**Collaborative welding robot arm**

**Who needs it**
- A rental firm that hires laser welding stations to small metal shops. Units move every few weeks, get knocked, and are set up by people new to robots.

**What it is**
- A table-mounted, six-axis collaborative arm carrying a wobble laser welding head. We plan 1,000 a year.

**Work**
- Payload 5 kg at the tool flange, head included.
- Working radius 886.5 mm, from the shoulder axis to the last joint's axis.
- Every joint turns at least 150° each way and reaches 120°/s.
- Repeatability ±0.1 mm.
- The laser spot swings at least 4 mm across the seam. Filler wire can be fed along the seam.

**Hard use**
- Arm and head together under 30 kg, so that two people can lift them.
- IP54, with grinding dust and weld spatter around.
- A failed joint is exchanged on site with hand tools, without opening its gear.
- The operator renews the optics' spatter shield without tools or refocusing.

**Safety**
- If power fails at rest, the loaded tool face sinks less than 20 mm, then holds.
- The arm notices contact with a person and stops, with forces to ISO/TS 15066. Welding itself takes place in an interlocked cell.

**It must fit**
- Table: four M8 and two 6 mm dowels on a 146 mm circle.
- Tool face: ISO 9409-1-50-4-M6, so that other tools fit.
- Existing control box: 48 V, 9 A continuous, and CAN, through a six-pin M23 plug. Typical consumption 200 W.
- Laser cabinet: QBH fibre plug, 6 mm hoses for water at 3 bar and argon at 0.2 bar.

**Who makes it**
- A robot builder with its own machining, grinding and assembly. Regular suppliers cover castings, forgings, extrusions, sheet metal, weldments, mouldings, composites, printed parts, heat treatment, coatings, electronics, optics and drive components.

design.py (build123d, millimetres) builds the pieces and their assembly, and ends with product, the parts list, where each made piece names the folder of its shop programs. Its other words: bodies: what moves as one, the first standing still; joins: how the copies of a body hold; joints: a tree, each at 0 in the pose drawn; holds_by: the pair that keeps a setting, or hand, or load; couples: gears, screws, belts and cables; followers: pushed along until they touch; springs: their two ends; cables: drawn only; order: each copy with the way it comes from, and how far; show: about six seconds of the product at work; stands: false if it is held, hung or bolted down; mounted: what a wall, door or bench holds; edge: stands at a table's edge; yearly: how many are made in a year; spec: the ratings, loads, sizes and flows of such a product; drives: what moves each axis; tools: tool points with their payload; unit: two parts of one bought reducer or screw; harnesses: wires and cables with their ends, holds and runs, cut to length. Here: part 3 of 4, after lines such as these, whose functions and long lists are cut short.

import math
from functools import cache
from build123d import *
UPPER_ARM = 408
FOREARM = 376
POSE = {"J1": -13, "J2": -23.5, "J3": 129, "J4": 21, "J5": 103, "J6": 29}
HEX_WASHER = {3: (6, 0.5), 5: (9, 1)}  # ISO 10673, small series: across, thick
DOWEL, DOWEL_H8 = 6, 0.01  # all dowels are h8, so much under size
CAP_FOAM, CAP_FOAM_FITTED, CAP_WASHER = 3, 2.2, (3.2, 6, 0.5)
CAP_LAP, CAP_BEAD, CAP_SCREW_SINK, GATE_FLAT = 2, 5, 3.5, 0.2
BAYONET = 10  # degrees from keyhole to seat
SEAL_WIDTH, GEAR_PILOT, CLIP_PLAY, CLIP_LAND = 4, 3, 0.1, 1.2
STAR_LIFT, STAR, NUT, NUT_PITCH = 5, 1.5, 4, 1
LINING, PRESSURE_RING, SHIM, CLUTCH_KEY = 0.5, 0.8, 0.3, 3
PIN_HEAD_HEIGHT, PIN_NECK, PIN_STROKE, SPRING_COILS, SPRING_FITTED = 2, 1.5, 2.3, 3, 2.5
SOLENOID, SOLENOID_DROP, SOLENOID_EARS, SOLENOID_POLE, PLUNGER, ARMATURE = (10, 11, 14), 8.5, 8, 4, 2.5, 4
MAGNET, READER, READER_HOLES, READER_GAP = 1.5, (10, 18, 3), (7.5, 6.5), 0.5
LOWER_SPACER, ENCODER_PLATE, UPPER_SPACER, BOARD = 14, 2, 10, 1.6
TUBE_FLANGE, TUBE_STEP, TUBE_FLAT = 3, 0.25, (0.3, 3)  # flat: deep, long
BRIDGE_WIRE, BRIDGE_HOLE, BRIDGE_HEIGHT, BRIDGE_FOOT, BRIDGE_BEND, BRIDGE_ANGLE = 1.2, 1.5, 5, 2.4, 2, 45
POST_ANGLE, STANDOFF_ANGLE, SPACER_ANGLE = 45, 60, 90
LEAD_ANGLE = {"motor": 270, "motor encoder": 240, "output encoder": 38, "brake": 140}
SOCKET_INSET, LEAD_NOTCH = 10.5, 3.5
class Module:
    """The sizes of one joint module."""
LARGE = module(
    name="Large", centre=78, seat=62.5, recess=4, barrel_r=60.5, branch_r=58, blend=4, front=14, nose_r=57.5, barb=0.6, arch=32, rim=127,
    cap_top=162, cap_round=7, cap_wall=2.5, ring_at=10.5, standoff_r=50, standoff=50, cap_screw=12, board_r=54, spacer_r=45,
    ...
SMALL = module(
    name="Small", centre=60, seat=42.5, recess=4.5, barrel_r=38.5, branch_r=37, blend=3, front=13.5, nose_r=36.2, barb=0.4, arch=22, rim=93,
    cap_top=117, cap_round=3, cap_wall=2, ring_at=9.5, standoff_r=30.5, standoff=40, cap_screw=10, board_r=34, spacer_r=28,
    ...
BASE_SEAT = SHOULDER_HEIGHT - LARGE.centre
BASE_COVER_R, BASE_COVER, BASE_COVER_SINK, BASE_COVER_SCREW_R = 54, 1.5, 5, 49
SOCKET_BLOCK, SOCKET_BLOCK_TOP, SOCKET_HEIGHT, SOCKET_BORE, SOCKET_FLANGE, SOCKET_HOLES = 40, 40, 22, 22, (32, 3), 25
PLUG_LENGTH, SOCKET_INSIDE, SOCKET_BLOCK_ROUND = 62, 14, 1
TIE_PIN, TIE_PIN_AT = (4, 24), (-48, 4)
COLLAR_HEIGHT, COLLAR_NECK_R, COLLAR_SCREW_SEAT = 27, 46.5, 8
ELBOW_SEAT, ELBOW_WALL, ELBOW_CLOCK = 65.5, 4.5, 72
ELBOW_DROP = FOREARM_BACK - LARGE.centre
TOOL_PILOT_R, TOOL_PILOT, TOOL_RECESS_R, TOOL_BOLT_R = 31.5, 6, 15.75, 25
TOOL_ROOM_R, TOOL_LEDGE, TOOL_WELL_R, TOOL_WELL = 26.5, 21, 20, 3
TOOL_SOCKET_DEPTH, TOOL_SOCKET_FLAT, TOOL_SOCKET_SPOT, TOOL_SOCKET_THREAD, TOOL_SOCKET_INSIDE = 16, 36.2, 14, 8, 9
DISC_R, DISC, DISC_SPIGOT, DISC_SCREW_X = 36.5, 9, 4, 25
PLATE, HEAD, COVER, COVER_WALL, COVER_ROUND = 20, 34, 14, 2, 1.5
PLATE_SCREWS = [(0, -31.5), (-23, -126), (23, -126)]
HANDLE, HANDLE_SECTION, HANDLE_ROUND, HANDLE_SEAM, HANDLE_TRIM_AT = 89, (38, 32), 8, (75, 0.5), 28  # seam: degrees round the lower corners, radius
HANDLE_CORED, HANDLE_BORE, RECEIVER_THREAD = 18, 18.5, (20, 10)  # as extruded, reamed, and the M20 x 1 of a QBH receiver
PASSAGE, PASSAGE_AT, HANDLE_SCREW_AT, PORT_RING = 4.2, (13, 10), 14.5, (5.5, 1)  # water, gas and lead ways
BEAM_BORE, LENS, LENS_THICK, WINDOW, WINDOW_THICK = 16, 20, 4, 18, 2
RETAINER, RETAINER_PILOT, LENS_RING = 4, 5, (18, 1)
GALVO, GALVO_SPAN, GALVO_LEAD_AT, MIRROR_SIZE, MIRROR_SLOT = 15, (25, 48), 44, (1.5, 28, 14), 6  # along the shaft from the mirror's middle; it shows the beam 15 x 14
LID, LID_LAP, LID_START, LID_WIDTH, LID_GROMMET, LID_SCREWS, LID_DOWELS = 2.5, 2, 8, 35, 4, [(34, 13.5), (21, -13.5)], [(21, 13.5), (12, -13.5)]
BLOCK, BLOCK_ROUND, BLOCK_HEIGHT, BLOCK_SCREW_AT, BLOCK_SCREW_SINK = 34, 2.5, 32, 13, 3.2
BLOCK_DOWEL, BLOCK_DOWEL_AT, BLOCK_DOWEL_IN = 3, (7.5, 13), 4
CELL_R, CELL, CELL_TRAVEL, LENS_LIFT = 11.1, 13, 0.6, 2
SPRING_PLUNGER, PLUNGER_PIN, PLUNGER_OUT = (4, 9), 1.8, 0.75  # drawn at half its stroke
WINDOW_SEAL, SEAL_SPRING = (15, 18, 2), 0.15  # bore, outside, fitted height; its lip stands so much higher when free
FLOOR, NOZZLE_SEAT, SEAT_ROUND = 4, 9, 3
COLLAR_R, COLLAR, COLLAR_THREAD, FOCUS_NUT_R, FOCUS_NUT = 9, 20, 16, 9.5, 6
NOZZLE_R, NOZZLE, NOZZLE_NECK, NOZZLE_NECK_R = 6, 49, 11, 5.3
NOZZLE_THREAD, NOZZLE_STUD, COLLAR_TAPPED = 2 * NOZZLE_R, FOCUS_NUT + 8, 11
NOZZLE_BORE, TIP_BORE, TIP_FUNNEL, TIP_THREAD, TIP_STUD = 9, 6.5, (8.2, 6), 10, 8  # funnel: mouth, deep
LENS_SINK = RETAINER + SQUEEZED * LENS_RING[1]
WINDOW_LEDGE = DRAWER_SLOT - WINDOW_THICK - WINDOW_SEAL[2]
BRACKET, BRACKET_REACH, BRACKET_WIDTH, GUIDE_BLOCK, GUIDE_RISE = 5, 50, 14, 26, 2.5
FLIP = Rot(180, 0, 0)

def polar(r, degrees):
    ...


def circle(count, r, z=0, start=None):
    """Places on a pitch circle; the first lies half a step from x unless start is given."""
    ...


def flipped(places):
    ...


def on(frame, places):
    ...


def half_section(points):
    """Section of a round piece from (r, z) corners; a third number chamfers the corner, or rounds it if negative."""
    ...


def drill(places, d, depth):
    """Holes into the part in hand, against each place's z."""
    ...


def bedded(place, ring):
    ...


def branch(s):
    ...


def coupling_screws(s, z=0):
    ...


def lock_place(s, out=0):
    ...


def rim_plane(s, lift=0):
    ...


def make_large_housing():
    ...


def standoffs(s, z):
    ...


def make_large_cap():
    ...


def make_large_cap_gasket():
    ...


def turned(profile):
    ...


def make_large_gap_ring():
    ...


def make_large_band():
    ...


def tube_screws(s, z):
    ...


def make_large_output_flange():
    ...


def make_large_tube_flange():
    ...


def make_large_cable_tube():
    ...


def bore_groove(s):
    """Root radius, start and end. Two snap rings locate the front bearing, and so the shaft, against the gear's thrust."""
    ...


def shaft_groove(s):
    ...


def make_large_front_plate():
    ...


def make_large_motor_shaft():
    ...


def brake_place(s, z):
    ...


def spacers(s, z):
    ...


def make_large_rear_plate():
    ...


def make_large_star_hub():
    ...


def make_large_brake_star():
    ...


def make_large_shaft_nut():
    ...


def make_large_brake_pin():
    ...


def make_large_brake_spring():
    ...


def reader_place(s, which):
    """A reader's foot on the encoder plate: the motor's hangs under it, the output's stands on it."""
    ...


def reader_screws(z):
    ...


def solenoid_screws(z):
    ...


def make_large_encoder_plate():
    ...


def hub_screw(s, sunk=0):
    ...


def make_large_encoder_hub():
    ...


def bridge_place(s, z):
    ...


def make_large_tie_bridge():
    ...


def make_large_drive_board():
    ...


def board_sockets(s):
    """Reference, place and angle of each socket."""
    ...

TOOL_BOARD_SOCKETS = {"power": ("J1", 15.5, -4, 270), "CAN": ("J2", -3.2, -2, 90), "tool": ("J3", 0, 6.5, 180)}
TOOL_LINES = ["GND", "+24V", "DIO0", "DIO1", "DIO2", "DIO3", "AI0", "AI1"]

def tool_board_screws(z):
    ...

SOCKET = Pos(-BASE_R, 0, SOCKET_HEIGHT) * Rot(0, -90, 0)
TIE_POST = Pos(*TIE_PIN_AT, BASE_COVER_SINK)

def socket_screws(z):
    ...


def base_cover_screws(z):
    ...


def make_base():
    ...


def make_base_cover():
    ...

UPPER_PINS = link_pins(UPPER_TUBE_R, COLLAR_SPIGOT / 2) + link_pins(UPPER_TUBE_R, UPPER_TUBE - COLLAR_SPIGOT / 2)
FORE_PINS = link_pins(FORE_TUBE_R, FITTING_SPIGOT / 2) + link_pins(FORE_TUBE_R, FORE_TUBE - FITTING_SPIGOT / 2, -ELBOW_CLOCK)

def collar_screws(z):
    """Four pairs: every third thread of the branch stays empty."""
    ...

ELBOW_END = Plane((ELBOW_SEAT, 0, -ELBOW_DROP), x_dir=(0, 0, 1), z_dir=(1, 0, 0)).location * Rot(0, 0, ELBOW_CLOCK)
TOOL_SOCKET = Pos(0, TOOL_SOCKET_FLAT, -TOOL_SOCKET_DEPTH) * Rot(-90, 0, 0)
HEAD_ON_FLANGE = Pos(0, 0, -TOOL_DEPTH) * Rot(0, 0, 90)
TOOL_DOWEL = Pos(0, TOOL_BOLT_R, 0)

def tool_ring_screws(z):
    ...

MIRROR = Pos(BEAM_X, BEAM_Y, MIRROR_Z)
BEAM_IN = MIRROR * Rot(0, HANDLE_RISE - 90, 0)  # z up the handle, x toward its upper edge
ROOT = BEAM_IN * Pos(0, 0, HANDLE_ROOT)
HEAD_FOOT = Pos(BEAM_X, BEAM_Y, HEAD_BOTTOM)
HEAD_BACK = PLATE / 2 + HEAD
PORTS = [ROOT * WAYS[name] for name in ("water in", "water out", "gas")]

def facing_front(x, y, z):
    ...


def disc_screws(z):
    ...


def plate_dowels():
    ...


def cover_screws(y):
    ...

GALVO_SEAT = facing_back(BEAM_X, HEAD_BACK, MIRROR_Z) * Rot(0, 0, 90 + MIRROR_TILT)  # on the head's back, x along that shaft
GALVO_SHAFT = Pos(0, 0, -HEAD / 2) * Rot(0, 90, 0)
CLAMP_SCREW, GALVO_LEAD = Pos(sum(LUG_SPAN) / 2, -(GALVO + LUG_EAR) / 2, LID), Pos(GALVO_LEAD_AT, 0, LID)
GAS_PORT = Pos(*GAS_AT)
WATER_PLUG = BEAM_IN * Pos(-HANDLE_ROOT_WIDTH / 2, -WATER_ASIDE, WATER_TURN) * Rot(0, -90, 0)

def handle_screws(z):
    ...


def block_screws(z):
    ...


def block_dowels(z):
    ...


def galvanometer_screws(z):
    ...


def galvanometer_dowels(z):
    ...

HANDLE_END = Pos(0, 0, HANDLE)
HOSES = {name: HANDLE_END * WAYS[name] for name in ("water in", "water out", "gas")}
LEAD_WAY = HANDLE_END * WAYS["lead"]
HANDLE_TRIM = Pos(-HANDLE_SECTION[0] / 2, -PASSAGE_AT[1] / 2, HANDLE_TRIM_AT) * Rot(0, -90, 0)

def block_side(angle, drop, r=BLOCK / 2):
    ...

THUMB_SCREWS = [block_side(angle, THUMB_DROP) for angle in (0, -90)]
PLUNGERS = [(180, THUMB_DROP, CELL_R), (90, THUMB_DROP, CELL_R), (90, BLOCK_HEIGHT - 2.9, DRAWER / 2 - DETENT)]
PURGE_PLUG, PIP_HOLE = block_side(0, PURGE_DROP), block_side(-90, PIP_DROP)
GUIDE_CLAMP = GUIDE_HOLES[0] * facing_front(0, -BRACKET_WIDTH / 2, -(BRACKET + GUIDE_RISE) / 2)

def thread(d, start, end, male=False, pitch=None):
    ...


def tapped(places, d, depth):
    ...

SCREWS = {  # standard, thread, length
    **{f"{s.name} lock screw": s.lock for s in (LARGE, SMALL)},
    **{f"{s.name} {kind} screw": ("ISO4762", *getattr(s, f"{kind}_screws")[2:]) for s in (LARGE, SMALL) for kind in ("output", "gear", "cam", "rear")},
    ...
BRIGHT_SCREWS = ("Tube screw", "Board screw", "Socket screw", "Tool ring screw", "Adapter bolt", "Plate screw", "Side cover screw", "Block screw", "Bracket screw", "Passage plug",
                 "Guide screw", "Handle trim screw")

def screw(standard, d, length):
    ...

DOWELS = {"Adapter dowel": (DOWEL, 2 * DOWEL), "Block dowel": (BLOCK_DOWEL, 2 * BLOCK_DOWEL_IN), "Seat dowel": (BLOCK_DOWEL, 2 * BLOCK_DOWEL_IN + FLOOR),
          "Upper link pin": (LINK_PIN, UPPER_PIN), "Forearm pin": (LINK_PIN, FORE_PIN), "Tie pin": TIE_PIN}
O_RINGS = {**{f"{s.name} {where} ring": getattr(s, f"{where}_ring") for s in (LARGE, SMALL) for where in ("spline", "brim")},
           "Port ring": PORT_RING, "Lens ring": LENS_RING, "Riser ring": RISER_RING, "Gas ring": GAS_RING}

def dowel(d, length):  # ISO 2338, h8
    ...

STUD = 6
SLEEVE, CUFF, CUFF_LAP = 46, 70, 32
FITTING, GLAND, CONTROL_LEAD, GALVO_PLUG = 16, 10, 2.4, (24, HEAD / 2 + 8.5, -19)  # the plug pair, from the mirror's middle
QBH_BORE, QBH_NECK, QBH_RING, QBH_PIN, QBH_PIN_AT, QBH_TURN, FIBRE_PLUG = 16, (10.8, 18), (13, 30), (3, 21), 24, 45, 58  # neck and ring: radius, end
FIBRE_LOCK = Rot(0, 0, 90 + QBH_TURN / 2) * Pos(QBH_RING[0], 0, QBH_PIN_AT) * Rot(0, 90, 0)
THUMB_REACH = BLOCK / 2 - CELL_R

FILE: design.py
def spring_plunger():
    """The origin is the tip of its pin."""
    d, length = SPRING_PLUNGER
    with BuildPart() as part:
        with Locations((0, 0, PLUNGER_OUT + length)):
            add(screw("ISO4026", d, length))
        drill([Pos(0, 0, PLUNGER_OUT) * FLIP], PLUNGER_PIN + 0.04, length / 2)
    return part.part


def plunger_pin():
    return turned(half_section([(0, 0), (PLUNGER_PIN / 2, 0, -0.7), (PLUNGER_PIN / 2, SPRING_PLUNGER[1] / 2), (0, SPRING_PLUNGER[1] / 2)]))


# ================================================================ where each copy sits, and the order of assembly
PLACES, BODIES, JOINS = {}, {"base": []}, []


def put(piece, body, *places):
    """Enters copies of a piece on a body, and gives their names."""
    first = len(PLACES.setdefault(piece, [])) + 1
    PLACES[piece] += places
    names = [f"{piece}-{first + k}" for k in range(len(places))]
    BODIES.setdefault(body, []).extend(names)
    return names


def way(place, x=0, y=0, z=1):
    return list((place * Pos(x, y, z)).position - place.position)


def point(place, x=0, y=0, z=0):
    return list((place * Pos(x, y, z)).position)


def step(names, place, travel):
    """Comes in along the place's z: from above it, or from below if travel is negative."""
    return {"put": names, "from": way(place, z=math.copysign(1, travel)), "travel": abs(travel)}


def fit(piece, body, places, travel):
    return step(put(piece, body, *places), places[0], travel)


def group(name, steps, place, travel):
    return [{"group": name, "steps": steps}, step([f"@{name}"], place, travel)]


def bayonet(name, steps, seat, side):
    """A group that comes onto a coupling and is turned home; side is 1 if it carries the keyholes, -1 if the screws."""
    built, placed = group(name, steps, seat, 30 * side)
    return [built, {**placed, "turn": {"at": point(seat), "axis": way(seat), "angle": -side * BAYONET}}]


def join(first, second, how):
    JOINS.append([first[0], second[0], how])


def pressed(fitted, host):
    """A step whose copies are pressed into the host."""
    for name in fitted["put"]:
        join([name], host, "press")
    return fitted


def standing_screws(s, body, seat):
    return fit(f"{s.name} coupling screw", body, on(seat, coupling_screws(s, s.lip)), 20)


def lock_screw(s, body, seat):
    return fit(f"{s.name} lock screw", body, [seat * lock_place(s)], 8)


def close_coupling(s, body, seat):
    """The lock screw and the rubber band of a coupling that has been tightened."""
    return [lock_screw(s, body, seat), {"put": put(f"{s.name} band", body, seat), "in_place": "opened"}]  # a closed ring, parked on the link and rolled into place


def joint_module(name, s, case, out, fixed, moving):
    """All the copies of one joint: its housing's frame and body, its output's frame and body."""
    n, spin, far = s.name, f"{name} rotor", s.cap_top
    at, low_side = lambda z: case * Pos(0, 0, z), case * Rot(0, 0, 180)
    ring = lambda where, body, face: step(put(f"{n} {where} ring", body, bedded(face, O_RINGS[f"{n} {where} ring"])), case, -far)
    j = Module()
    j.name, j.size, j.case, j.out, j.fixed, j.moving, j.spin = name, s, case, out, fixed, moving, spin

    # Motor
    j.housing, j.stator = put(f"{n} housing", fixed, case), put(f"{n} stator", fixed, case)
    front, j.rear = put(f"{n} front plate", fixed, case), put(f"{n} rear plate", fixed, case)
    shaft, j.rotor, seal = put(f"{n} motor shaft", spin, case), put(f"{n} rotor", spin, case), put(f"{n} shaft seal", fixed, at(s.seal_at))
    front_rings = put(f"{n} front bearing outer ring", fixed, at(s.front_bearing_at)) + put(f"{n} front bearing inner ring", spin, at(s.front_bearing_at))
    rear_rings = put(f"{n} rear bearing outer ring", fixed, at(s.rear_bearing_at)) + put(f"{n} rear bearing inner ring", spin, at(s.rear_bearing_at))
    for first, second, how in ((j.stator, j.housing, "glue"), (j.rotor, shaft, "glue"), (seal, front, "press"), (front_rings[1:], shaft, "press"), (rear_rings[1:], shaft, "press")):
        join(first, second, how)
    steps = [{"put": j.housing}, step(j.stator, case, -far)]
    bore_clip, shaft_clip = put(f"{n} bore snap ring", fixed, at(bore_groove(s)[1] + CLIP_PLAY / 2)), put(f"{n} shaft snap ring", spin, at(shaft_groove(s)[1] + CLIP_PLAY / 2))
    join(bore_clip, front, "snap")
    join(shaft_clip, shaft, "snap")
    steps += group(f"{name} shaft", [{"put": front}, step(front_rings, case, -20), step(bore_clip, case, -20), step(seal, case, -20), step(shaft, case, -far), step(shaft_clip, case, far),
                                     step(j.rotor, case, far)], case, -far)
    steps += [step(j.rear, case, far), fit(f"{n} rear screw", fixed, on(case, circle(*s.rear_screws[:2], s.back, POST_ANGLE)), far),
              fit(f"{n} wave washer", fixed, [at(s.sleeve_end)], far), step(rear_rings, case, far)]

    # Brake
    nut, magnet = put(f"{n} shaft nut", spin, at(s.star_at + STAR)), put(f"{n} encoder ring", spin, at(s.shaft_end - MAGNET))
    join(magnet, nut, "glue")
    j.brake = case * brake_place(s, s.back)
    j.spring, j.pin = put(f"{n} brake spring", fixed, j.brake * Pos(0, 0, -s.spring_sink)), put(f"{n} brake pin", f"{name} brake pin", j.brake * Pos(0, 0, SPRING_FITTED))
    linings, star = put(f"{n} friction washer", spin, at(s.star_at - LINING), at(s.star_at + STAR)), put(f"{n} brake star", f"{name} star", at(s.star_at) * Rot(0, 0, LEAD_ANGLE["brake"] + 180 / s.spokes))  # a gap over the pin
    j.clutch = linings[:1] + star
    steps += [step(j.spring, case, far), step(j.pin, case, far), fit(f"{n} star hub", spin, [at(s.back)], far), fit(f"{n} clutch shim", spin, [at(s.clutch_at - SHIM)], far),
              fit(f"{n} clutch spring", spin, [at(s.clutch_at)], far), fit(f"{n} pressure ring", spin, [at(s.pressure_at)], far),
              *(step(names, case, far) for names in (linings[:1], star, linings[1:], nut, magnet))]

    # Gear, packed with its maker's grease: the circular spline goes over the round flexspline, and the wave generator comes last.
    # The gear screws are drawn tight crosswise once the mesh is closed, while the shaft is turned slowly
    j.cam, j.flexspline, j.spline = put(f"{n} wave generator", spin, case), put(f"{n} flexspline", fixed, case), put(f"{n} circular spline", moving, out)
    rings = put(f"{n} output bearing outer ring", fixed, case) + put(f"{n} output bearing inner ring", moving, out)
    steps += [ring("brim", fixed, at(s.brim_back) * FLIP), step(j.flexspline, case, -far), ring("brim", fixed, at(s.brim_front)),
              step(rings, case, -far), ring("spline", moving, at(s.spline_back)), step(j.spline, case, -far),
              step(j.cam, case, -far), fit(f"{n} cam screw", spin, on(case, flipped(circle(*s.cam_screws[:2], s.cam_back - s.cam_web))), far),
              fit(f"{n} gear screw", fixed, on(case, flipped(circle(*s.gear_screws[:2], s.outer_front))), far), ring("spline", moving, at(s.flange) * FLIP)]

    # Gap ring, and the output flange with the cable tube
    steps.append(fit(f"{n} gap ring", fixed, [case], -20))
    join(steps[-1]["put"], j.housing, "snap")
    j.flange, disc, j.tube = put(f"{n} output flange", moving, out), put(f"{n} tube flange", moving, out), put(f"{n} cable tube", moving, low_side)
    nose_seal = put(f"{n} nose seal", moving, out * Pos(0, 0, s.flange) * FLIP)
    join(nose_seal, j.flange, "press")
    join(j.tube, disc, "glue")
    count, r, d, _ = s.output_screws
    steps += group(f"{name} output", [{"put": j.flange}, step(nose_seal, out, 20), step(disc, out, -20), fit("Tube screw", moving, on(out, tube_screws(s, 0)), 20), step(j.tube, out, 20)], out, -far)
    steps += [fit(f"{n} output screw", moving, on(out, flipped(circle(count, r, d + 0.3, 0))), far)]

    # Encoder plate with tail bearing, readers and solenoid
    deck, coil, tail = at(s.plate_at), case * brake_place(s, s.plate_top), at(s.tail_top - s.tail_bearing[2])
    plate, j.solenoid = put(f"{n} encoder plate", fixed, deck), put("Solenoid", fixed, coil)
    tail_rings = put(f"{n} tail bearing outer ring", fixed, tail) + put(f"{n} tail bearing inner ring", moving, tail)
    j.plunger = put("Solenoid plunger", f"{name} plunger", j.brake * Pos(0, 0, SPRING_FITTED + PIN_HEAD_HEIGHT))
    join(tail_rings[1:], j.tube, "press")
    aside = [{"put": plate}, step(tail_rings, case, 10), step(j.solenoid + j.plunger, case, 20), fit("Solenoid screw", fixed, on(coil, solenoid_screws(1)), 20)]
    j.readers = {}
    for which in ("motor encoder", "output encoder"):
        foot = deck * reader_place(s, which)
        j.readers[which] = put("Encoder reader", fixed, foot)
        aside += [step(j.readers[which], foot, 20), fit("Reader screw", fixed, on(foot, reader_screws(READER[2])), 20)]
    steps += [fit("Lower spacer", fixed, on(case, spacers(s, s.back)), far), *group(f"{name} encoder plate", aside, case, far), fit("Upper spacer", fixed, on(case, spacers(s, s.plate_top)), far)]
    seat = low_side * Pos(0, 0, s.hub_at)  # the key reaches the hub's screw over the low side of the rim
    hub, magnet = put(f"{n} encoder hub", moving, seat), put(f"{n} encoder ring", moving, seat)
    join(magnet, hub, "glue")
    steps += [*group(f"{name} output encoder", [{"put": hub}, step(magnet, case, -10)], case, far), fit("Hub screw", moving, [seat * hub_screw(s, TUBE_FLAT[0])], s.barrel_r)]

    # Grommets, standoffs, and the board with its tie bridge
    for piece, mouth in (("Bus bush" if name == "J6" else f"{n} tube grommet", out * FLIP), (f"{n} tube grommet", out * Pos(0, 0, s.tube_end))):
        steps.append(pressed(fit(piece, moving, [mouth], 40), j.tube))
    j.board, j.bridge = put(f"{n} drive board", fixed, at(s.board_at)), put(f"{n} tie bridge", fixed, case * bridge_place(s, s.board_at + BOARD))
    join(j.bridge, j.board, "solder")
    steps += [fit(f"{n} standoff", fixed, on(case, standoffs(s, s.back)), far), *group(f"{name} board", [{"put": j.board}, step(j.bridge, case, 10)], case, far),
              fit("Board screw", fixed, on(case, spacers(s, s.board_at + BOARD)), far)]
    j.steps = steps
    return j


def close_cap(j):
    s = j.size
    j.cap = put(f"{s.name} cap", j.fixed, j.case)
    return [step(put(f"{s.name} cap gasket", j.fixed, j.case * rim_plane(s).location), j.case, 50), step(j.cap, j.case, 60),
            fit("Cap washer", j.fixed, on(j.case, standoffs(s, s.cap_top - CAP_SCREW_SINK)), 20),
            fit(f"{s.name} cap screw", j.fixed, on(j.case, standoffs(s, s.cap_top - CAP_SCREW_SINK + CAP_WASHER[2])), 20)]


def turn(name):
    return Rot(0, 0, POSE[name])


# J1 and J2 turn their housings on fixed outputs; J3 to J6 turn their outputs.
OUT_1 = Pos(0, 0, BASE_SEAT)
J1 = joint_module("J1", LARGE, OUT_1 * Rot(0, 0, 90) * turn("J1"), OUT_1, "shoulder", "base")
OUT_2 = J1.case * branch(LARGE)
J2 = joint_module("J2", LARGE, OUT_2 * turn("J2"), OUT_2, "upper arm", "shoulder")
CASE_3 = J2.case * Pos(UPPER_ARM, 0, 0) * Rot(0, 0, 180)
J3 = joint_module("J3", LARGE, CASE_3, CASE_3 * Rot(0, 0, 180) * turn("J3"), "upper arm", "forearm")
CASE_4 = J3.out * Pos(FOREARM, 0, -ELBOW_DROP) * Rot(0, 180, 0) * Pos(0, 0, -SMALL.centre)
J4 = joint_module("J4", SMALL, CASE_4, CASE_4 * turn("J4"), "forearm", "wrist 1")
CASE_5 = J4.out * branch(SMALL).inverse()
J5 = joint_module("J5", SMALL, CASE_5, CASE_5 * turn("J5"), "wrist 1", "wrist 2")
CASE_6 = J5.out * branch(SMALL).inverse()
J6 = joint_module("J6", SMALL, CASE_6, CASE_6 * turn("J6"), "wrist 2", "tool")
MODULES = [J1, J2, J3, J4, J5, J6]
TORCH = J6.out * HEAD_ON_FLANGE
GRIP = TORCH * ROOT


def base_steps():
    base = put("Base", "base", Pos())
    return [{"put": base}, pressed(fit("Tie pin", "base", [TIE_POST], -30), base), standing_screws(LARGE, "base", OUT_1)]


def link_steps(tube, end, pin, holes, body, seats, start):
    """A tube with an end piece bonded into each mouth, and pinned before the bond cures."""
    frame = seats[0] * Pos(0, 0, start)
    names = put(tube, body, frame)
    steps = [{"put": names}] + [fit(end, body, [seat], -40) for seat in seats]
    for bonded in steps[1:]:
        join(bonded["put"], names, "glue")
    return steps + [pressed(fit(pin, body, [frame * hole * Pos(0, 0, -DOWELS[pin][1] - 0.05)], 15), names) for hole in holes]


def collar_steps(seat):
    """The lock screw clocks the collar. Each other screw comes in from the side, and then along the tube."""
    return [lock_screw(LARGE, "upper arm", seat),
            *({"put": put("Collar screw", "upper arm", place), "path": [way(place, 0, 0, 90), way(place, 60, 0, 0)]} for place in on(seat, collar_screws(COLLAR_SCREW_SEAT)))]

def tool_flange_steps():
    out, socket = J6.out, J6.out * TOOL_SOCKET
    return [{"put": put("Tool flange", "tool", out)}, fit("Tool board", "tool", [out * Pos(0, 0, -TOOL_LEDGE)], 30), fit("Tool board screw", "tool", on(out, tool_board_screws(BOARD - TOOL_LEDGE)), 30),
            fit("Tool socket", "tool", [socket], 20), fit("Socket cap", "tool", [socket], 20), fit("Tool ring", "tool", [out], 20),
            fit("Tool ring screw", "tool", on(out, tool_ring_screws(0)), 20), standing_screws(SMALL, "tool", out)]


def head_steps():
    def one(piece, place, travel):
        return fit(piece, "tool", [TORCH * place], travel)

    def several(piece, places, travel):
        return fit(piece, "tool", on(TORCH, places), travel)

    def first(piece, place):
        return {"put": put(piece, "tool", TORCH * place)}

    def rings(piece, *faces):
        return several(piece, [bedded(face, O_RINGS[piece]) for face in faces], 10)

    def plunger(angle, drop, r):
        place = TORCH * HEAD_FOOT * block_side(angle, drop, r)
        return step(put("Spring plunger", "tool", place) + put("Plunger pin", "tool", place), place, 12)

    adapter = [first("Adapter disc", Pos()), pressed(one("Adapter dowel", TOOL_DOWEL * Pos(0, 0, -DOWEL), 20), ["Adapter disc-1"]), one("Adapter plate", Pos(), -20),
               several("Disc screw", disc_screws(0), 30), pressed(several("Adapter dowel", [place * Pos(0, 0, -DOWEL) for place in plate_dowels()], 20), ["Adapter plate-1"])]

    # Mirror, collimator and handle
    shaft, end, body = TORCH * GALVO_SEAT * GALVO_SHAFT, ROOT * HANDLE_END, first("Head body", Pos())
    scanner = [first("Galvanometer holder", GALVO_SEAT), pressed(one("Lead grommet", GALVO_SEAT * GALVO_LEAD, 10), ["Galvanometer holder-1"]),
               step(put("Galvanometer", "tool", shaft) + put("Wobble mirror", "tool", shaft), shaft, 70), one("Clamp screw", GALVO_SEAT * CLAMP_SCREW, 30)]
    join(["Galvanometer-1"], ["Galvanometer holder-1"], "clamp")
    head = [body, one("Water plug", WATER_PLUG, 8), pressed(several("Block dowel", on(GALVO_SEAT, galvanometer_dowels(-BLOCK_DOWEL_IN)), 10), body["put"]),
            *group("scanner", scanner, TORCH * GALVO_SEAT, 35), several("Galvanometer screw", on(GALVO_SEAT, galvanometer_screws(LID)), 20),
            one("Collimating lens", ROOT * Pos(0, 0, -LENS_SINK) * FLIP, -15),
            rings("Lens ring", ROOT * Pos(0, 0, -RETAINER)), one("Lens retainer", ROOT, 10), rings("Port ring", *PORTS),
            one("Handle", ROOT, 10), several("Handle screw", on(ROOT, handle_screws(HANDLE)), 110), one("Handle trim screw", ROOT * HANDLE_TRIM, 8),
            several("Hose fitting", on(ROOT, HOSES.values()), 20), one("Lead gland", ROOT * LEAD_WAY, 20), one("Fibre receiver", end, 50),
            one("Fibre plug", end, 70) | {"turn": {"at": point(GRIP), "axis": way(GRIP), "angle": QBH_TURN}}, one("Fibre lock screw", end * FIBRE_LOCK, 20), one("Sleeve cuff", end, 100),
            one("Side cover", Pos(), 20) | {"from": way(TORCH, 0, 1, 0)}, several("Side cover screw", cover_screws(HEAD_BACK + COVER - 3.5), 25)]

    # Lens block and nozzle, dowelled to the head; the window's drawer goes in last
    cell, floor = HEAD_FOOT * Pos(0, 0, -CELL), HEAD_FOOT * Pos(0, 0, -BLOCK_HEIGHT)
    seat = floor * Pos(0, 0, -FLOOR)
    under = seat * Pos(0, 0, -NOZZLE_SEAT)
    neck = under * Pos(0, 0, -COLLAR - FOCUS_NUT)
    block = first("Lens block", HEAD_FOOT)
    optics = [block, pressed(several("Block dowel", on(HEAD_FOOT, block_dowels(-BLOCK_DOWEL_IN)), 10), block["put"]),
              pressed(several("Seat dowel", on(seat, block_dowels(-BLOCK_DOWEL_IN)), -10), block["put"]),
              *group("lens cell", [first("Lens cell", cell), one("Focus lens", cell * Pos(0, 0, LENS_LIFT), -20)], TORCH, 20), one("Passage plug", HEAD_FOOT * PURGE_PLUG, 10),
              *[one("Thumb screw", HEAD_FOOT * place, 10) for place in THUMB_SCREWS], *[plunger(*place) for place in PLUNGERS[:2]]]
    foot = [first("Nozzle seat", seat), one("Drawer floor", floor, 10), pressed(one("Window seal", floor * Pos(0, 0, -WINDOW_SEAL[2]), 10), ["Drawer floor-1"]), rings("Gas ring", floor * GAS_PORT)]
    drawer = [first("Window holder", floor), one("Protective window", floor * Pos(0, 0, WINDOW_LEDGE), 10),
              pressed(one("Window seal", floor * Pos(0, 0, WINDOW_LEDGE + WINDOW_THICK), 10), ["Window holder-1"])]
    head += [rings("Riser ring", HEAD_FOOT * GAS_PORT * FLIP), *group("lens block", optics, TORCH, -10), *group("nozzle seat", foot, TORCH, -15),
             one("Wire bracket", under, -10), one("Guide screw", under * GUIDE_CLAMP, 8),
             several("Block screw", on(under, flipped(block_screws(BLOCK_SCREW_SINK)[2:])), 60), several("Bracket screw", on(under, flipped(block_screws(-BRACKET)[:2])), 60),
             one("Nozzle collar", under, -20), *group("nozzle", [first("Nozzle tube", neck), one("Focus nut", neck, 20)], TORCH, -20),
             one("Nozzle tip", neck * Pos(0, 0, -NOZZLE), -15), *group("window", drawer, TORCH * Rot(0, -90, 0), BLOCK), plunger(*PLUNGERS[2])]
    join(["Sleeve cuff-1"], ["Handle-1"], "press")
    join(["Focus lens-1"], ["Lens cell-1"], "glue")
    join(["Drawer floor-1"], ["Nozzle seat-1"], "glue")
    return [*group("adapter", adapter, TORCH, -20), several("Adapter bolt", flipped(circle(4, TOOL_BOLT_R, -DISC)), 150),
            *group("laser head", head, TORCH * Rot(-90, 0, 0), 30), several("Plate screw", [facing_front(x, 6 - PLATE / 2, z) for x, z in PLATE_SCREWS], 35)]


def arm_steps():
    seats = {j: j.case * branch(j.size) for j in MODULES}
    elbow_end = J3.out * ELBOW_END
    steps = base_steps()
    steps += bayonet("J1", J1.steps + [standing_screws(LARGE, "shoulder", OUT_2)], OUT_1, 1) + close_coupling(LARGE, "base", OUT_1)
    cover = Pos(0, 0, BASE_COVER_SINK - BASE_COVER)
    steps += [fit("Base socket", "base", [SOCKET], 30), fit("Socket screw", "base", on(SOCKET, socket_screws(SOCKET_FLANGE[1])), 30),
              fit("Base cover", "base", [cover], -20), fit("Base cover screw", "base", on(cover, base_cover_screws(0)), 30)]
    steps += bayonet("J2", J2.steps, OUT_2, 1) + close_coupling(LARGE, "shoulder", OUT_2)
    steps += group("upper link", link_steps("Upper tube", "Upper collar", "Upper link pin", UPPER_PINS, "upper arm", [seats[J2], seats[J3]], COLLAR_HEIGHT), seats[J2], 20)
    steps += collar_steps(seats[J2]) + group("J3", J3.steps, seats[J3], -20) + collar_steps(seats[J3])
    elbow = [{"put": put("Elbow", "forearm", J3.out)}, standing_screws(LARGE, "forearm", J3.out), standing_screws(SMALL, "forearm", elbow_end)]
    steps += bayonet("elbow", elbow, J3.out, -1) + close_coupling(LARGE, "forearm", J3.out)
    forearm = link_steps("Forearm tube", "Forearm fitting", "Forearm pin", FORE_PINS, "forearm", [elbow_end, seats[J4]], SMALL.ring_at)
    steps += bayonet("forearm link", forearm, elbow_end, 1) + close_coupling(SMALL, "forearm", elbow_end)
    for j in (J4, J5, J6):
        steps += bayonet(j.name, j.steps + [standing_screws(SMALL, j.fixed, seats[j])], seats[j], -1) + close_coupling(SMALL, j.fixed, seats[j])
    steps += bayonet("tool flange", tool_flange_steps(), J6.out, -1) + close_coupling(SMALL, "tool", J6.out)
    for j in MODULES:
        steps += close_cap(j)
    return steps + head_steps() + [fit("Base plug", "base", [SOCKET], 20)]


ORDER = arm_steps()

# ================================================================ wiring
# 48 V comes from the control box through the arm cable: 4 A in use, 9 A without end, 25 A for a second, behind an electronic breaker.
# The box's two stop buttons and its door switch open the contactors of this rail, and without it all six brakes fall in.
# The cable's screen earths the base through the socket's shell. 48 V and the CAN pair run from board to board through the cable tubes;
# the CAN pair is terminated in the box and on the tool board.
# That breaker guards every supply wire of the chain, none of which is under AWG18; each brake and the tool board have a fuse of their own.
# The large boards take the bus by XT30 and the motor (9.5 A, 15.7 A peak) by MR30 plugs: 15 A without end, 30 A for a minute.
# The wrist takes 5.5 A at its rating and 12 A at its peak, by 17.5 A screw terminals, as do its motors (2 A, 4.9 A peak); the tool board has a JST VH.
# Each drive board makes 12 V 0.6 A (gate drivers) and 3.3 V 0.3 A (logic, encoders): motor on J5, encoders on J6 and J7, brake on J8.
# A brake's 12 V coil gets the full 48 V (0.5 A) for 50 ms to pull in, and is then held at 25% duty. A second switch in series is opened by hardware alone,
# once the rail is under 40 V or the processor's heartbeat has been missing for 20 ms. Should both stick, a 140 mA resettable fuse cuts the 0.5 A within seconds.
# The tool board makes 24 V 0.6 A for the tool socket. Fibre, water, gas and the galvanometer's 15 V come from the laser's cabinet.
# That laser's interlock runs through the cell's door, the QBH contacts (a pair in the fibre's armour) and the galvanometer's heat switch.
BUS = [("AWG16", 9), ("AWG16", 9), ("AWG16", 9), ("AWG18", 5.5), ("AWG18", 3.8), ("AWG18", 2.1), ("AWG18", 0.4)]  # wire and amps into J1 to J6 and the tool board
PAIRS = {"power": (("+48V", "red"), ("GND", "black")), "CAN": (("CANH", "white"), ("CANL", "blue"))}
FUSED = {"Tool": "+48V>VIN"}  # the link whose red wire ends at a fuse
CAN_WIRE = ("AWG26", 0.1)
PHASE_COLOURS = {"U": "yellow", "V": "red", "W": "blue"}
SOCKET_PINS = {"+48V": "1", "GND": "2", "CANH": "4", "CANL": "5"}
PLUG_TOP = {LARGE: 25, SMALL: 15}  # of the wires' bow over a board


def socket_end(j, name, **more):
    return {"board": j.board[0], "ref": board_sockets(j.size)[name][0], "keyed": "by length", **more}


def tube_side(j, **more):
    """The end of a bus harness at a cable tube: its plugs, the names and points of their tails, the tie, and the way on to the output face."""
    s, sockets, names = j.size, board_sockets(j.size), {pair: f"tube {pair}" for pair in PAIRS}
    top = s.board_at + BOARD
    return {"names": {pair: f"{s.name} {name}" for pair, name in names.items()}, "ends": {pair: socket_end(j, name, fitted_in_place=True, **more) for pair, name in names.items()},
            "tails": {pair: [point(j.case, sockets[name][1] / 2, sockets[name][2] / 2, top + PLUG_TOP[s])] for pair, name in names.items()},
            "hold": {"tie": j.bridge[0], "at": point(j.case, z=top + BRIDGE_HEIGHT), "along": way(j.case * bridge_place(s, 0) * Rot(0, 15, 0)), **more},
            "way": [point(j.case, z=s.centre), point(j.case)], "pins": s.power_pins}


def branch_side(j):
    """The same at a side branch: over the board's edge, where it is tied aslant to the bar, and down beside the motor."""
    s, sockets = j.size, board_sockets(j.size)
    gap, edge = (s.sleeve_r + s.wall_r) / 2 + 0.5, s.sleeve_r + s.bridge[1]
    return {"names": {pair: f"{s.name} branch {pair}" for pair in PAIRS}, "ends": {pair: socket_end(j, f"branch {pair}") for pair in PAIRS},
            "tails": {pair: [point(j.case, (s.bus_out + edge) / 2, sockets[f"branch {pair}"][2] / 2, s.board_at + BOARD + PLUG_TOP[s])] for pair in PAIRS},
            "hold": {"tie": j.board[0], "at": point(j.case, edge, 0, s.board_at + BOARD / 2), "along": way(j.case * Rot(30, 0, 0))},
            "way": [point(j.case, gap, 0, s.centre + 12), point(j.case, gap + 3, 0, s.centre + 3)], "pins": s.power_pins}


def base_side():
    cups = {pair: {"on": "Base socket-1", "by": "solder", "at": point(SOCKET, 0, y, -SOCKET_INSIDE), "out": way(SOCKET, z=-1), "row": way(SOCKET, 1, 0, 0), "pitch": 4} for pair, y in zip(PAIRS, (3, -3))}
    return {"names": {pair: f"Base {pair}" for pair in PAIRS}, "ends": cups, "tails": dict.fromkeys(PAIRS, []),
            "hold": {"tie": "Tie pin-1", "at": [TIE_PIN_AT[0], 0, SOCKET_HEIGHT], "along": [1, 0, 0], "after": "Socket screw-1"}, "way": [[-8, 0, SOCKET_HEIGHT + 5]], "pins": SOCKET_PINS}


def tool_side():
    return {"names": {pair: f"Tool {pair}" for pair in PAIRS}, "ends": {pair: {"board": "Tool board-1", "ref": TOOL_BOARD_SOCKETS[pair][0], "fitted_in_place": True} for pair in PAIRS},
            "tails": dict.fromkeys(PAIRS, []), "hold": {"by": "Bus bush-1", "at": point(J6.out, z=3), "along": way(J6.out), "after": "@tool flange"}, "way": []}


def bus(name, after, size, first, second, between=()):
    """One link of the daisy chain, held on both sides of its joint. Its fine-stranded wires are twisted as a loose star quad, each pair on a diagonal, so that
    the supply couples alike into CANH and CANL. A joint's half turn only shortens or lengthens the lay of 30 mm."""
    sides = {"in": first, "out": second}
    trunk = first["way"] + list(between) + second["way"][::-1] if second["way"] else first["way"][:1]
    tails = [{"via": [f"{pair} {key}", FREE.get(side["names"][pair], 0), *side["tails"][pair], key], **({"cover": "twisted"} if pair == "CAN" else {})} for key, side in sides.items() for pair in PAIRS]
    return {"name": f"{name} bus", "after": after, "ends": {f"{pair} {key}": side["ends"][pair] for key, side in sides.items() for pair in PAIRS},
            "holds": {key: side["hold"] for key, side in sides.items()}, "runs": [{"via": ["in", FREE.get(f"{name} bus", 0), *trunk, "out"], "cover": "twisted"}, *tails],
            "wires": [[FUSED.get(name, net) if net == "+48V" else net, *(f"{pair} {key}.{side.get('pins', {}).get(net, pin)}" for key, side in sides.items()), f"{gauge} PTFE flex {colour}", amps]
                      for pair, (gauge, amps) in zip(PAIRS, (size, CAN_WIRE)) for pin, (net, colour) in enumerate(PAIRS[pair], 1)]}


def bus_harnesses():
    seat = lambda j: point(j.case * branch(j.size))
    bend = [point(J3.out, ELBOW_SEAT - polar(ELBOW_SEAT, angle)[0], 0, -polar(ELBOW_DROP, angle)[1]) for angle in (30, 60, 90)]
    links = [("J1", "@J1", base_side(), tube_side(J1)), ("J2", "@J2", branch_side(J1), tube_side(J2)), ("J3", "@J3", branch_side(J2), branch_side(J3), [seat(J2), seat(J3)]),
             ("J4", "@J4", tube_side(J3), branch_side(J4), [*bend, seat(J4)]), ("J5", "@J5", tube_side(J4), branch_side(J5)), ("J6", "@J6", tube_side(J5), branch_side(J6)),
             ("Tool", "Tool board-1", tube_side(J6, after="@tool flange"), tool_side())]
    return [bus(name, after, size, *rest) for (name, after, *rest), size in zip(links, BUS)]


def joint_leads(j):
    """The leads that motor, encoders and brake come with, each with its plug."""
    s = j.size

    def lead(name, unit, place, points, wires, size, amps, pitch, **more):
        frame = j.case * Rot(0, 0, LEAD_ANGLE[name])
        return {"name": f"{j.name} {name}", "after": j.stator[0] if name == "motor" else j.board[0],
                "ends": {"unit": {"on": unit[0], "by": "lead", "at": point(frame * place), "out": way(frame * place), "row": way(frame, 0, 1, 0), "pitch": pitch}, "board": socket_end(j, name, after=j.board[0], **more)},
                "runs": [["unit", FREE.get(f"{s.name} {name}", 0), *(point(frame, r, 0, z) for r, z in points), "board"]],
                "wires": [[net, f"unit.{pin}", f"board.{pin}", f"{size} PTFE {colour}", amps] for pin, (net, colour) in enumerate(wires.items(), 1)]}

    outward = lambda r, z: Pos(r, 0, z) * Rot(0, 90, 0)
    over_edge = [(s.board_r - 1, s.board_at - 2), (s.board_r - 1, s.board_at + 9), (s.board_r - SOCKET_INSET / 2 - 0.5, s.board_at + 14)]
    motor_way = [(s.plate_r + 2, s.back + 1), (s.plate_r + 6, s.plate_at - 6), *over_edge[:2], ((s.board_r + s.motor_socket_r) / 2, s.board_at + PLUG_TOP[s])]
    entry = {}
    if s is SMALL:  # its terminal opens toward the middle
        motor_way += [(s.motor_socket_r - 7, s.board_at + PLUG_TOP[s]), (s.motor_socket_r - 13, s.board_at + 9)]
        entry = {"out": way(j.case, 0, 1, 0)}
    encoder = lambda select: {"+3V3": "red", "GND": "black", "SCK": "yellow", "MISO": "green", select: "white"}
    reader_r = s.magnet_r[0] - 0.5 + READER[0]
    return [lead("motor", j.stator, Pos(s.lead_r, 0, s.stator_back), motor_way, {phase: PHASE_COLOURS[phase] for phase in s.phases}, *(("AWG16", 9.5, 3) if s is LARGE else ("AWG22", 2, 2)), **entry),
            lead("motor encoder", j.readers["motor encoder"], outward(reader_r, s.plate_at - READER[2] / 2), [(s.plate_r + 2, s.plate_at - 2), *over_edge], encoder("CS1"), "AWG30", 0.05, 1),
            lead("output encoder", j.readers["output encoder"], outward(reader_r, s.plate_top + READER[2] / 2), [(s.plate_r + 2, s.plate_top + 2), *over_edge], encoder("CS2"), "AWG30", 0.05, 1),
            lead("brake", j.solenoid, outward(s.pin_r + SOLENOID[0] / 2, s.plate_top), over_edge, {"COIL": "red", "BRAKE": "black"}, "AWG28", 0.13, 2)]


def tool_socket_leads():
    colours = ("white", "brown", "green", "yellow", "grey", "pink", "blue", "red")  # IEC 61076-2-104
    socket = J6.out * TOOL_SOCKET
    return {"name": "Tool socket", "after": "Tool socket-1", "runs": [["socket", FREE.get("Tool socket", 0), "board"]],
            "ends": {"socket": {"on": "Tool socket-1", "by": "lead", "at": point(socket, z=-TOOL_SOCKET_INSIDE), "out": way(socket, z=-1), "row": way(socket, 1, 0, 0), "pitch": 0.8},
                     "board": {"board": "Tool board-1", "ref": TOOL_BOARD_SOCKETS["tool"][0], "fitted_in_place": True}},
            "wires": [[net, f"socket.{pin}", f"board.{pin}", f"AWG28 PTFE {colour}", 0.6 if pin < 3 else 0.1] for pin, (net, colour) in enumerate(zip(TOOL_LINES, colours), 1)]}


def arm_cable():
    cores = [[net, SOCKET_PINS[net], SOCKET_PINS[net], colour if pair == "power" else f"{colour} 0.25 mm2", BUS[0][1] if pair == "power" else 0.1] for pair in PAIRS for net, colour in PAIRS[pair]]
    return {"name": "Arm cable", "runs": [["plug", FREE.get("Arm cable", 0), [-215, 0, -8], "box"]],
            "ends": {"plug": {"on": "Base socket-1", "drawn": "Base plug-1", "by": "M23 6", "at": point(SOCKET, z=PLUG_LENGTH), "out": way(SOCKET)}, "box": {"by": "open", "at": [-268, 0, -150], "out": [0, 0, 1]}},
            "cables": [{"kind": "4x1.5 screened robot cable", "d": 12, "from": "plug", "to": "box", "cores": cores}]}  # two cores of 1.5 mm2 and a twisted pair


def laser_bundle():
    # Fibre, hoses and control lead run on in the sleeve to the laser's cabinet; here they end at the cuff
    def line(name, kind, d, start, place, points=(), after="Fibre lock screw-1", **more):
        end = {"by": "open", "body": "tool", "at": point(GRIP * place, z=CUFF), "out": way(GRIP, z=-1)}
        return {"name": name, "after": after, "ends": {"head": start, "sleeve": end}, "runs": [["head", FREE.get(name, 0), *points, "sleeve"]],
                "cables": [{"kind": kind, "d": d, "from": "head", "to": "sleeve", **more}]}

    a, b = PASSAGE_AT
    hoses = [line(f"{name.capitalize()} hose", "PU hose 6x4", 6, {"on": f"Hose fitting-{k}", "by": "fitting", "at": point(GRIP * place, z=FITTING), "out": way(GRIP)}, place) for k, (name, place) in enumerate(HOSES.items(), 1)]
    fibre = line("Fibre", "armoured fibre with interlock pair", 7, {"on": "Fibre plug-1", "by": "mould", "at": point(GRIP, z=HANDLE + FIBRE_PLUG), "out": way(GRIP)}, Pos(0, 0, HANDLE))
    beam, over, outlet = TORCH * BEAM_IN, (HEAD + COVER) / 2, TORCH * GALVO_SEAT * GALVO_LEAD
    way_out = [point(beam, a + 3, over, -19), point(beam, a + 1, b + 3, -4), point(beam, a, b, 12), point(GRIP * LEAD_WAY, z=-20), "gland", FREE.get("Control tail", 0)]
    nets = (("+15V", "red"), ("-15V", "blue"), ("0V", "black"), ("WOBBLE", "white"), ("HEAT1", "yellow"), ("HEAT2", "green"))
    cores = [[net, str(pin), str(pin), colour, 0.5 if pin < 4 else 0.05] for pin, (net, colour) in enumerate(nets, 1)]
    gland = {"gland": {"by": "Lead gland-1", "at": point(GRIP * LEAD_WAY, z=GLAND / 2), "along": way(GRIP)}}

    # The galvanometer's own wires come up through its holder's lid, and meet the control lead in a plug pair under the side cover.
    plug, socket = ({"by": "PicoBlade 6", "body": "tool", "at": point(TORCH * MIRROR, *GALVO_PLUG), "out": way(TORCH, z=side), "row": way(TORCH, 1, 0, 0), "mates": other, "fitted_in_place": True}
                    for side, other in ((-1, "Control lead.head"), (1, "Galvanometer lead.plug")))
    unit = {"on": "Galvanometer-1", "by": "lead", "at": point(outlet, z=(GALVO - HEAD) / 2 - LID), "out": way(outlet), "row": way(outlet, 0, 1, 0), "pitch": 0.8}
    pigtail = {"name": "Galvanometer lead", "after": "Fibre lock screw-1", "ends": {"unit": unit, "plug": plug},
               "runs": [["unit", FREE.get("Galvanometer lead", 0), point(outlet), point(outlet, -5, -3, 6), "plug"]],
               "wires": [[net, f"unit.{pin}", f"plug.{pin}", f"AWG30 PTFE {colour}", amps] for net, pin, _, colour, amps in cores]}
    return [*hoses, fibre, pigtail, line("Control lead", "6x0.05 cable", CONTROL_LEAD, socket, LEAD_WAY, way_out, cores=cores) | {"holds": gland}]


FREE = {  # lengths between plugs and ties
    "J1 bus": 205, "J2 bus": 200, "J3 bus": 410, "J4 bus": 550, "J5 bus": 146, "J6 bus": 146, "Tool bus": 105,
    "Base power": 24, "Large tube power": 41, "Large branch power": 45, "Small tube power": 48, "Small branch power": 47, "Tool power": 22,
    "Base CAN": 25, "Large tube CAN": 50, "Large branch CAN": 55, "Small tube CAN": 25, "Small branch CAN": 31, "Tool CAN": 16,
    "Large motor": 85, "Large motor encoder": 60, "Large output encoder": 55, "Large brake": 45,
    "Small motor": 85, "Small motor encoder": 50, "Small output encoder": 45, "Small brake": 38,
    "Tool socket": 16, "Arm cable": 240, "Galvanometer lead": 32, "Control lead": 205, "Control tail": CUFF - GLAND / 2,
    "Fibre": CUFF - FIBRE_PLUG, **{f"{name.capitalize()} hose": CUFF - FITTING for name in HOSES},
}
HARNESSES = [*bus_harnesses(), *(lead for j in MODULES for lead in joint_leads(j)), tool_socket_leads(), arm_cable(), *laser_bundle()]

# The torch sleeve hangs from the mast of the laser's cabinet and is fast to the head only; its far points stand on the base
CABLES = [{"d": SLEEVE, "finish": "black rubber", "through": [["tool", point(GRIP, z=HANDLE + CUFF), way(GRIP)], ["base", [145, 370, 138], [-1, 0, -0.5]],
                                                              ["base", [-260, 290, 30], [-1, -0.2, -0.2]], ["base", [-535, 230, 10], [-1, -0.2, 0.1]]]}]

# ================================================================ pieces
ORANGE, BLACK, ANODISED, SATIN = "#f28a1c paint", "#222327 paint", "black anodised", "aluminium"
WROUGHT, DIE_CAST, GRAVITY_CAST = "aluminium 6061-T6", "aluminium A380", "aluminium A356"
BRAKE_COIL = "box-frame push solenoid 12 V 1.5 W, conical pole, 1.5 N at 2.3 mm when pulsed at four times its voltage"
SCANNER = "wobble galvanometer 15 V 300 Hz with mirror and over-temperature switch"
SPRUNG_PIN = "spring plunger M4 x 9 with hexagon socket, 1.5 mm stroke, 6 to 12 N"


def made(name, material, finish, **more):
    return {name: {"folder": name.lower().replace(" ", "_"), "material": material, "finish": finish, **more}}


def bought(name, what, material, finish, grams, **more):
    return {name: {"bought": what, "material": material, "finish": finish, "grams": grams, **more}}


def spacer(name, d, length, grams):
    threads = [thread(d, (0, 0, 0), (0, 0, -STUD), True), thread(d, (0, 0, length), (0, 0, length - STUD - 1))]
    return bought(name, f"hexagon spacer M{d} x {length}, male-female", "brass", "nickel", grams, threads=threads)


def module_pieces(s, gear_size, gear_rating, motor, bearings, grams):
    n, (_, _, d, length) = s.name, s.coupling
    gear = f"strain wave reducer, high-torque hat-type component set, size {gear_size}, {s.ratio - 1}:1, " + "{} N m average, {} repeated peak, {} momentary".format(*gear_rating)
    crossed = f"sealed crossed roller bearing for a size {gear_size} hat-type gear, {2 * s.gear_r} outside"
    pieces = {
        **made(f"{n} housing", DIE_CAST, ORANGE), **made(f"{n} cap", DIE_CAST, BLACK), **made(f"{n} cap gasket", "foam", "black rubber"),
        **made(f"{n} gap ring", "PA6", "black plastic"), **made(f"{n} band", "rubber NBR", "black rubber"),
        **made(f"{n} output flange", "aluminium 7075-T6", ANODISED), **made(f"{n} tube flange", WROUGHT, SATIN), **made(f"{n} cable tube", "stainless steel 304", "stainless steel"),
        **made(f"{n} front plate", WROUGHT, SATIN), **made(f"{n} rear plate", WROUGHT, SATIN),
        **made(f"{n} motor shaft", "alloy steel 42CrMo4", "steel", threads=[thread(2 * s.tail_r, (0, 0, s.shaft_end), (0, 0, s.star_at - 0.5), True, NUT_PITCH)]),
        **made(f"{n} star hub", "steel C45", "blackened steel"), **made(f"{n} brake star", "spring steel", "steel"), **made(f"{n} pressure ring", "spring steel", "steel"),
        **made(f"{n} shaft nut", "steel C45", "blackened steel", threads=[thread(2 * s.tail_r, (0, 0, 0), (0, 0, NUT), False, NUT_PITCH)]),
        **made(f"{n} encoder plate", "stainless steel 304", "stainless steel"), **made(f"{n} encoder hub", WROUGHT, SATIN), **made(f"{n} drive board", "FR4", "green plastic"),
        **made(f"{n} brake pin", "tool steel O1", "steel"), **made(f"{n} brake spring", "stainless steel 304", "stainless steel"), **made(f"{n} tie bridge", "brass C260", "nickel"),
        **bought(f"{n} stator", motor, "steel", "copper", grams["stator"]), **bought(f"{n} rotor", motor, "steel", "blackened steel", grams["rotor"]),
        **bought(f"{n} wave generator", gear, "steel", "steel", grams["cam"]), **bought(f"{n} flexspline", gear, "steel", "steel", grams["flexspline"]),
        **bought(f"{n} circular spline", gear, "steel", "steel", grams["spline"]), **bought(f"{n} output bearing outer ring", crossed, "steel", "steel", grams["outer"]),
        **bought(f"{n} output bearing inner ring", crossed, "steel", "steel", grams["inner"], threads=tapped(flipped(circle(*s.output_screws[:2], s.spline_back, 0)), s.output_screws[2], 9)),
        **bought(f"{n} wave washer", f"wave spring washer for a {s.rear_bearing[1]} mm bearing seat, free height 2", "spring steel", "blackened steel", 1),
        **bought(f"{n} clutch spring", "bearing disc spring {1} x {0} x {2}, nest of {3}".format(*s.clutch) + f", free height {s.clutch_free}", "spring steel", "blackened steel", grams["clutch"]),
        **bought(f"{n} friction washer", "sintered bronze friction washer {} x {} x {}, dry, friction 0.2 to 0.3 on steel".format(*s.lining, LINING), "sintered bronze", "bronze", grams["lining"]),
        **bought(f"{n} clutch shim", "shim washer {} x {} x {}, DIN 988".format(*s.shim, SHIM), "steel", "steel", grams["shim"]),
        **bought(f"{n} shaft seal", "radial shaft seal {} x {} x {} NBR".format(*s.seal, SEAL_WIDTH), "rubber NBR", "black rubber", grams["seal"]),
        **bought(f"{n} nose seal", "radial shaft seal {} x {} x {} NBR".format(*s.nose_seal), "rubber NBR", "black rubber", grams["seal"] / 2),
        **bought(f"{n} bore snap ring", f"snap ring (circlip without lugs) for a {s.front_bearing[1]} mm bore", "spring steel", "blackened steel", grams["clip"], flexible=True),
        **bought(f"{n} shaft snap ring", f"snap ring (circlip without lugs) for a {s.front_bearing[0]} mm shaft", "spring steel", "blackened steel", 0.8 * grams["clip"], flexible=True),
        **bought(f"{n} coupling screw", f"hexagon screw M{d} x {length} 8.8 with captive washer, ISO 10644", "steel", "blackened steel", grams["screw"],
                 threads=[thread(d, (0, 0, -1), (0, 0, HEX_WASHER[d][1] - length), True)]),
        **bought(f"{n} tube grommet", f"silicone end grommet for a {2 * s.tube_bore:g} mm bore", "silicone", "white rubber", 0.2),
        **bought(f"{n} encoder ring", f"magnetic absolute encoder ring {2 * s.magnet_r[0]} x {2 * s.magnet_r[1]}", "stainless steel 430", "blackened steel", grams["ring"]),
        **spacer(f"{n} standoff", 3, s.standoff, s.standoff / 5),
    }
    for where, number in zip(("front", "rear", "tail"), bearings):
        named = {"bought": "ball bearing {}, {} x {} x {}".format(number, *getattr(s, f"{where}_bearing")), "material": "steel", "finish": "steel", "grams": grams.get(where)}
        for ring in ("inner", "outer"):
            pieces[f"{n} {where} bearing {ring} ring"] = {"bought": f"BEARING {number}"} if where == "rear" else named
    return pieces


PIECES = {
    **made("Base", GRAVITY_CAST, BLACK), **made("Base cover", "aluminium 5052-H32", SATIN),
    **module_pieces(LARGE, 25, (140, 217, 395), "frameless brushless servo motor 85 x 26, 48 V 450 W, 1.45 N m, 4.6 N m peak, 3100 rpm", ("6807 C3", "6805", "F6703 C3"),
                    dict(stator=680, rotor=270, cam=170, flexspline=100, spline=190, outer=430, inner=440, seal=5, ring=5, clutch=9, lining=3, shim=1.6, front=14, tail=2.2, clip=3.6, screw=3.9)),
    **module_pieces(SMALL, 14, (14, 36, 70), "frameless brushless servo motor 50 x 14, 48 V 80 W, 0.25 N m, 0.8 N m peak, 3100 rpm", ("6704 C3", "6802", "F6700 C3"),
                    dict(stator=135, rotor=50, cam=30, flexspline=38, spline=42, outer=155, inner=130, seal=2, ring=2.5, clutch=1.2, lining=1.2, shim=0.5, front=3, tail=1.1, clip=1, screw=1.1)),
    **made("Upper tube", WROUGHT, ORANGE), **made("Upper collar", WROUGHT, ANODISED), **made("Elbow", GRAVITY_CAST, ORANGE),
    **made("Forearm tube", WROUGHT, ORANGE), **made("Forearm fitting", WROUGHT, ANODISED),
    **made("Tool ring", WROUGHT, ANODISED), **made("Tool flange", WROUGHT, ANODISED), **made("Tool board", "FR4", "green plastic"),
    **made("Adapter disc", WROUGHT, SATIN), **made("Adapter plate", WROUGHT, SATIN), **made("Head body", WROUGHT, SATIN), **made("Side cover", WROUGHT, SATIN),
    **made("Galvanometer holder", WROUGHT, ANODISED), **made("Handle", "aluminium 6063-T6", SATIN),
    **made("Lens retainer", WROUGHT, ANODISED), **made("Lens block", WROUGHT, SATIN), **made("Lens cell", WROUGHT, ANODISED),
    **made("Window holder", WROUGHT, ANODISED), **made("Drawer floor", WROUGHT, ANODISED), **made("Wire bracket", WROUGHT, SATIN),
    **made("Nozzle seat", WROUGHT, SATIN, threads=[thread(COLLAR_THREAD, (0, 0, 0), (0, 0, -NOZZLE_SEAT), False, 1)]),
    **made("Nozzle collar", WROUGHT, SATIN, threads=[thread(COLLAR_THREAD, (0, 0, NOZZLE_SEAT - 2), (0, 0, 2), True, 1), thread(NOZZLE_THREAD, (0, 0, -COLLAR), (0, 0, COLLAR_TAPPED - COLLAR), False, 1)]),
    **made("Focus nut", WROUGHT, SATIN, threads=[thread(NOZZLE_THREAD, (0, 0, 0), (0, 0, FOCUS_NUT), False, 1)]),
    **made("Nozzle tube", "stainless steel 420", "stainless steel",
           threads=[thread(NOZZLE_THREAD, (0, 0, NOZZLE_STUD), (0, 0, 0), True, 1), thread(TIP_THREAD, (0, 0, -NOZZLE), (0, 0, TIP_STUD + 2 - NOZZLE), False, 1)]),
    **made("Nozzle tip", "copper", "copper", threads=[thread(TIP_THREAD, (0, 0, TIP_STUD), (0, 0, 2), True, 1)]),
    **bought("Solenoid", BRAKE_COIL, "steel", "zinc steel", 10), **bought("Solenoid plunger", BRAKE_COIL, "steel", "steel", 1),
    **bought("Encoder reader", "magnetic absolute encoder readhead, 18 bit, SPI, 3.3 V, with lead", "FR4", "green plastic", 1.5),
    **spacer("Lower spacer", 2.5, LOWER_SPACER, 2), **spacer("Upper spacer", 2.5, UPPER_SPACER, 1.5),
    **bought("Base socket", "circular flange socket M23, 6 pins, 25 A, IP67", "zinc", "chrome", 45, threads=[thread(23, (0, 0, 15), (0, 0, 5), True, 1)]),
    **bought("Base plug", "circular cable plug M23, 6 pins, 25 A, IP67", "zinc", "chrome", 80, threads=[thread(23, (0, 0, 7), (0, 0, 15), False, 1)]),
    **bought("Tool socket", "M8 panel socket, 8 pins, with leads", "brass", "nickel", 6, threads=[thread(8, (0, 0, 0), (0, 0, -TOOL_SOCKET_INSIDE), True, 1), thread(8, (0, 0, 6), (0, 0, 2), True, 1)]),
    **bought("Socket cap", "M8 dust cap", "PA6", "black plastic", 1, threads=[thread(8, (0, 0, 2), (0, 0, 6.5), False, 1)]),
    **bought("Galvanometer", SCANNER, "steel", "blackened steel", 25), **bought("Wobble mirror", SCANNER, "glass", "chrome", 1),
    **bought("Collimating lens", "fused silica lens 20 mm, f 50", "glass", "clear", 3), **bought("Focus lens", "fused silica lens 20 mm, f 150", "glass", "clear", 3),
    **bought("Protective window", "fused silica window 18 x 2", "glass", "clear", 1), **bought("Fibre plug", "QBH laser fibre plug with interlock rings", "stainless steel 304", "stainless steel", 110),
    **bought("Window seal", "spring-energised PTFE face seal {} x {} x {}, light spring, 15 N".format(*WINDOW_SEAL), "PTFE", "white plastic", 0.3, flexible=True),
    **bought("Fibre receiver", "QBH fibre receiver with bayonet and interlock contacts, M20 x 1", "stainless steel 304", "stainless steel", 65,
             threads=[thread(RECEIVER_THREAD[0], (0, 0, 0), (0, 0, 2 - RECEIVER_THREAD[1]), True, 1), *tapped([FIBRE_LOCK], 4, QBH_RING[0] - QBH_BORE / 2)]),
    **bought("Spring plunger", SPRUNG_PIN, "steel", "blackened steel", 0.6, threads=[thread(SPRING_PLUNGER[0], (0, 0, PLUNGER_OUT + SPRING_PLUNGER[1]), (0, 0, PLUNGER_OUT), True)]),
    **bought("Plunger pin", SPRUNG_PIN, "steel", "steel", 0.1), **bought("Bus bush", f"silicone strain relief bush for a {2 * SMALL.tube_bore} mm bore", "silicone", "white rubber", 0.3),
    **bought("Hose fitting", "push-in fitting M5 for 6 mm hose", "brass", "nickel", 4, threads=[thread(5, (0, 0, 0), (0, 0, -4), True)]),
    **bought("Sleeve cuff", f"neoprene end cuff for a {SLEEVE} mm torch sleeve", "rubber CR", "black rubber", 30),
    **bought("Thumb screw", "knurled thumb screw M4", "stainless steel 304", "stainless steel", 3, threads=[thread(4, (0, 0, 1), (0, 0, -THUMB_REACH), True)]),
    **bought("Lead gland", "miniature cable gland M5 for 2 to 2.5 mm cable", "brass", "nickel", 3, threads=[thread(5, (0, 0, 0), (0, 0, -4), True)]),
    **bought("Lead grommet", f"push-in grommet for a {LID_GROMMET} mm hole", "rubber NBR", "black rubber", 0.1),
    **bought("Cap washer", "polyamide sealing washer {} x {} x {}".format(*CAP_WASHER), "PA6", "black plastic", 0.012),
    **{name: {"bought": "ORING {}x{}".format(*size)} for name, size in O_RINGS.items()},

    **{name: {"bought": "ISO2338 {}x{}".format(*size), "finish": ORANGE if name in ("Upper link pin", "Forearm pin") else "steel"} for name, size in DOWELS.items()},
    **{name: {"bought": "{} M{}x{}".format(*size), "finish": "stainless steel" if name in BRIGHT_SCREWS else "blackened steel"} for name, size in SCREWS.items()},
}


def copies(name, piece):
    return [place * piece for place in PLACES[name]]


def screws(name):
    return copies(name, screw(*SCREWS[name]))


def dowels(name):
    return copies(name, dowel(*DOWELS[name]))


if __name__ == "__main__":
    assembly = Compound(children=[
        *copies("Base", make_base()),  # Base
        *copies("Base cover", make_base_cover()),  # Base cover
        *copies("Large housing", make_large_housing()),  # Large housing
        *copies("Large cap", make_large_cap()),  # Large cap
        *copies("Large cap gasket", make_large_cap_gasket()),  # Large cap gasket
        *copies("Large gap ring", make_large_gap_ring()),  # Large gap ring
        *copies("Large band", make_large_band()),  # Large band
        *copies("Large output flange", make_large_output_flange()),  # Large output flange
        *copies("Large tube flange", make_large_tube_flange()),  # Large tube flange
        *copies("Large cable tube", make_large_cable_tube()),  # Large cable tube
        *copies("Large front plate", make_large_front_plate()),  # Large front plate
        *copies("Large rear plate", make_large_rear_plate()),  # Large rear plate
        *copies("Large motor shaft", make_large_motor_shaft()),  # Large motor shaft
        *copies("Large star hub", make_large_star_hub()),  # Large star hub
        *copies("Large brake star", make_large_brake_star()),  # Large brake star
        *copies("Large shaft nut", make_large_shaft_nut()),  # Large shaft nut
        *copies("Large encoder plate", make_large_encoder_plate()),  # Large encoder plate
        *copies("Large encoder hub", make_large_encoder_hub()),  # Large encoder hub
        *copies("Large drive board", make_large_drive_board()),  # Large drive board
        *copies("Large brake pin", make_large_brake_pin()),  # Large brake pin
        *copies("Large brake spring", make_large_brake_spring()),  # Large brake spring
        *copies("Large tie bridge", make_large_tie_bridge()),  # Large tie bridge
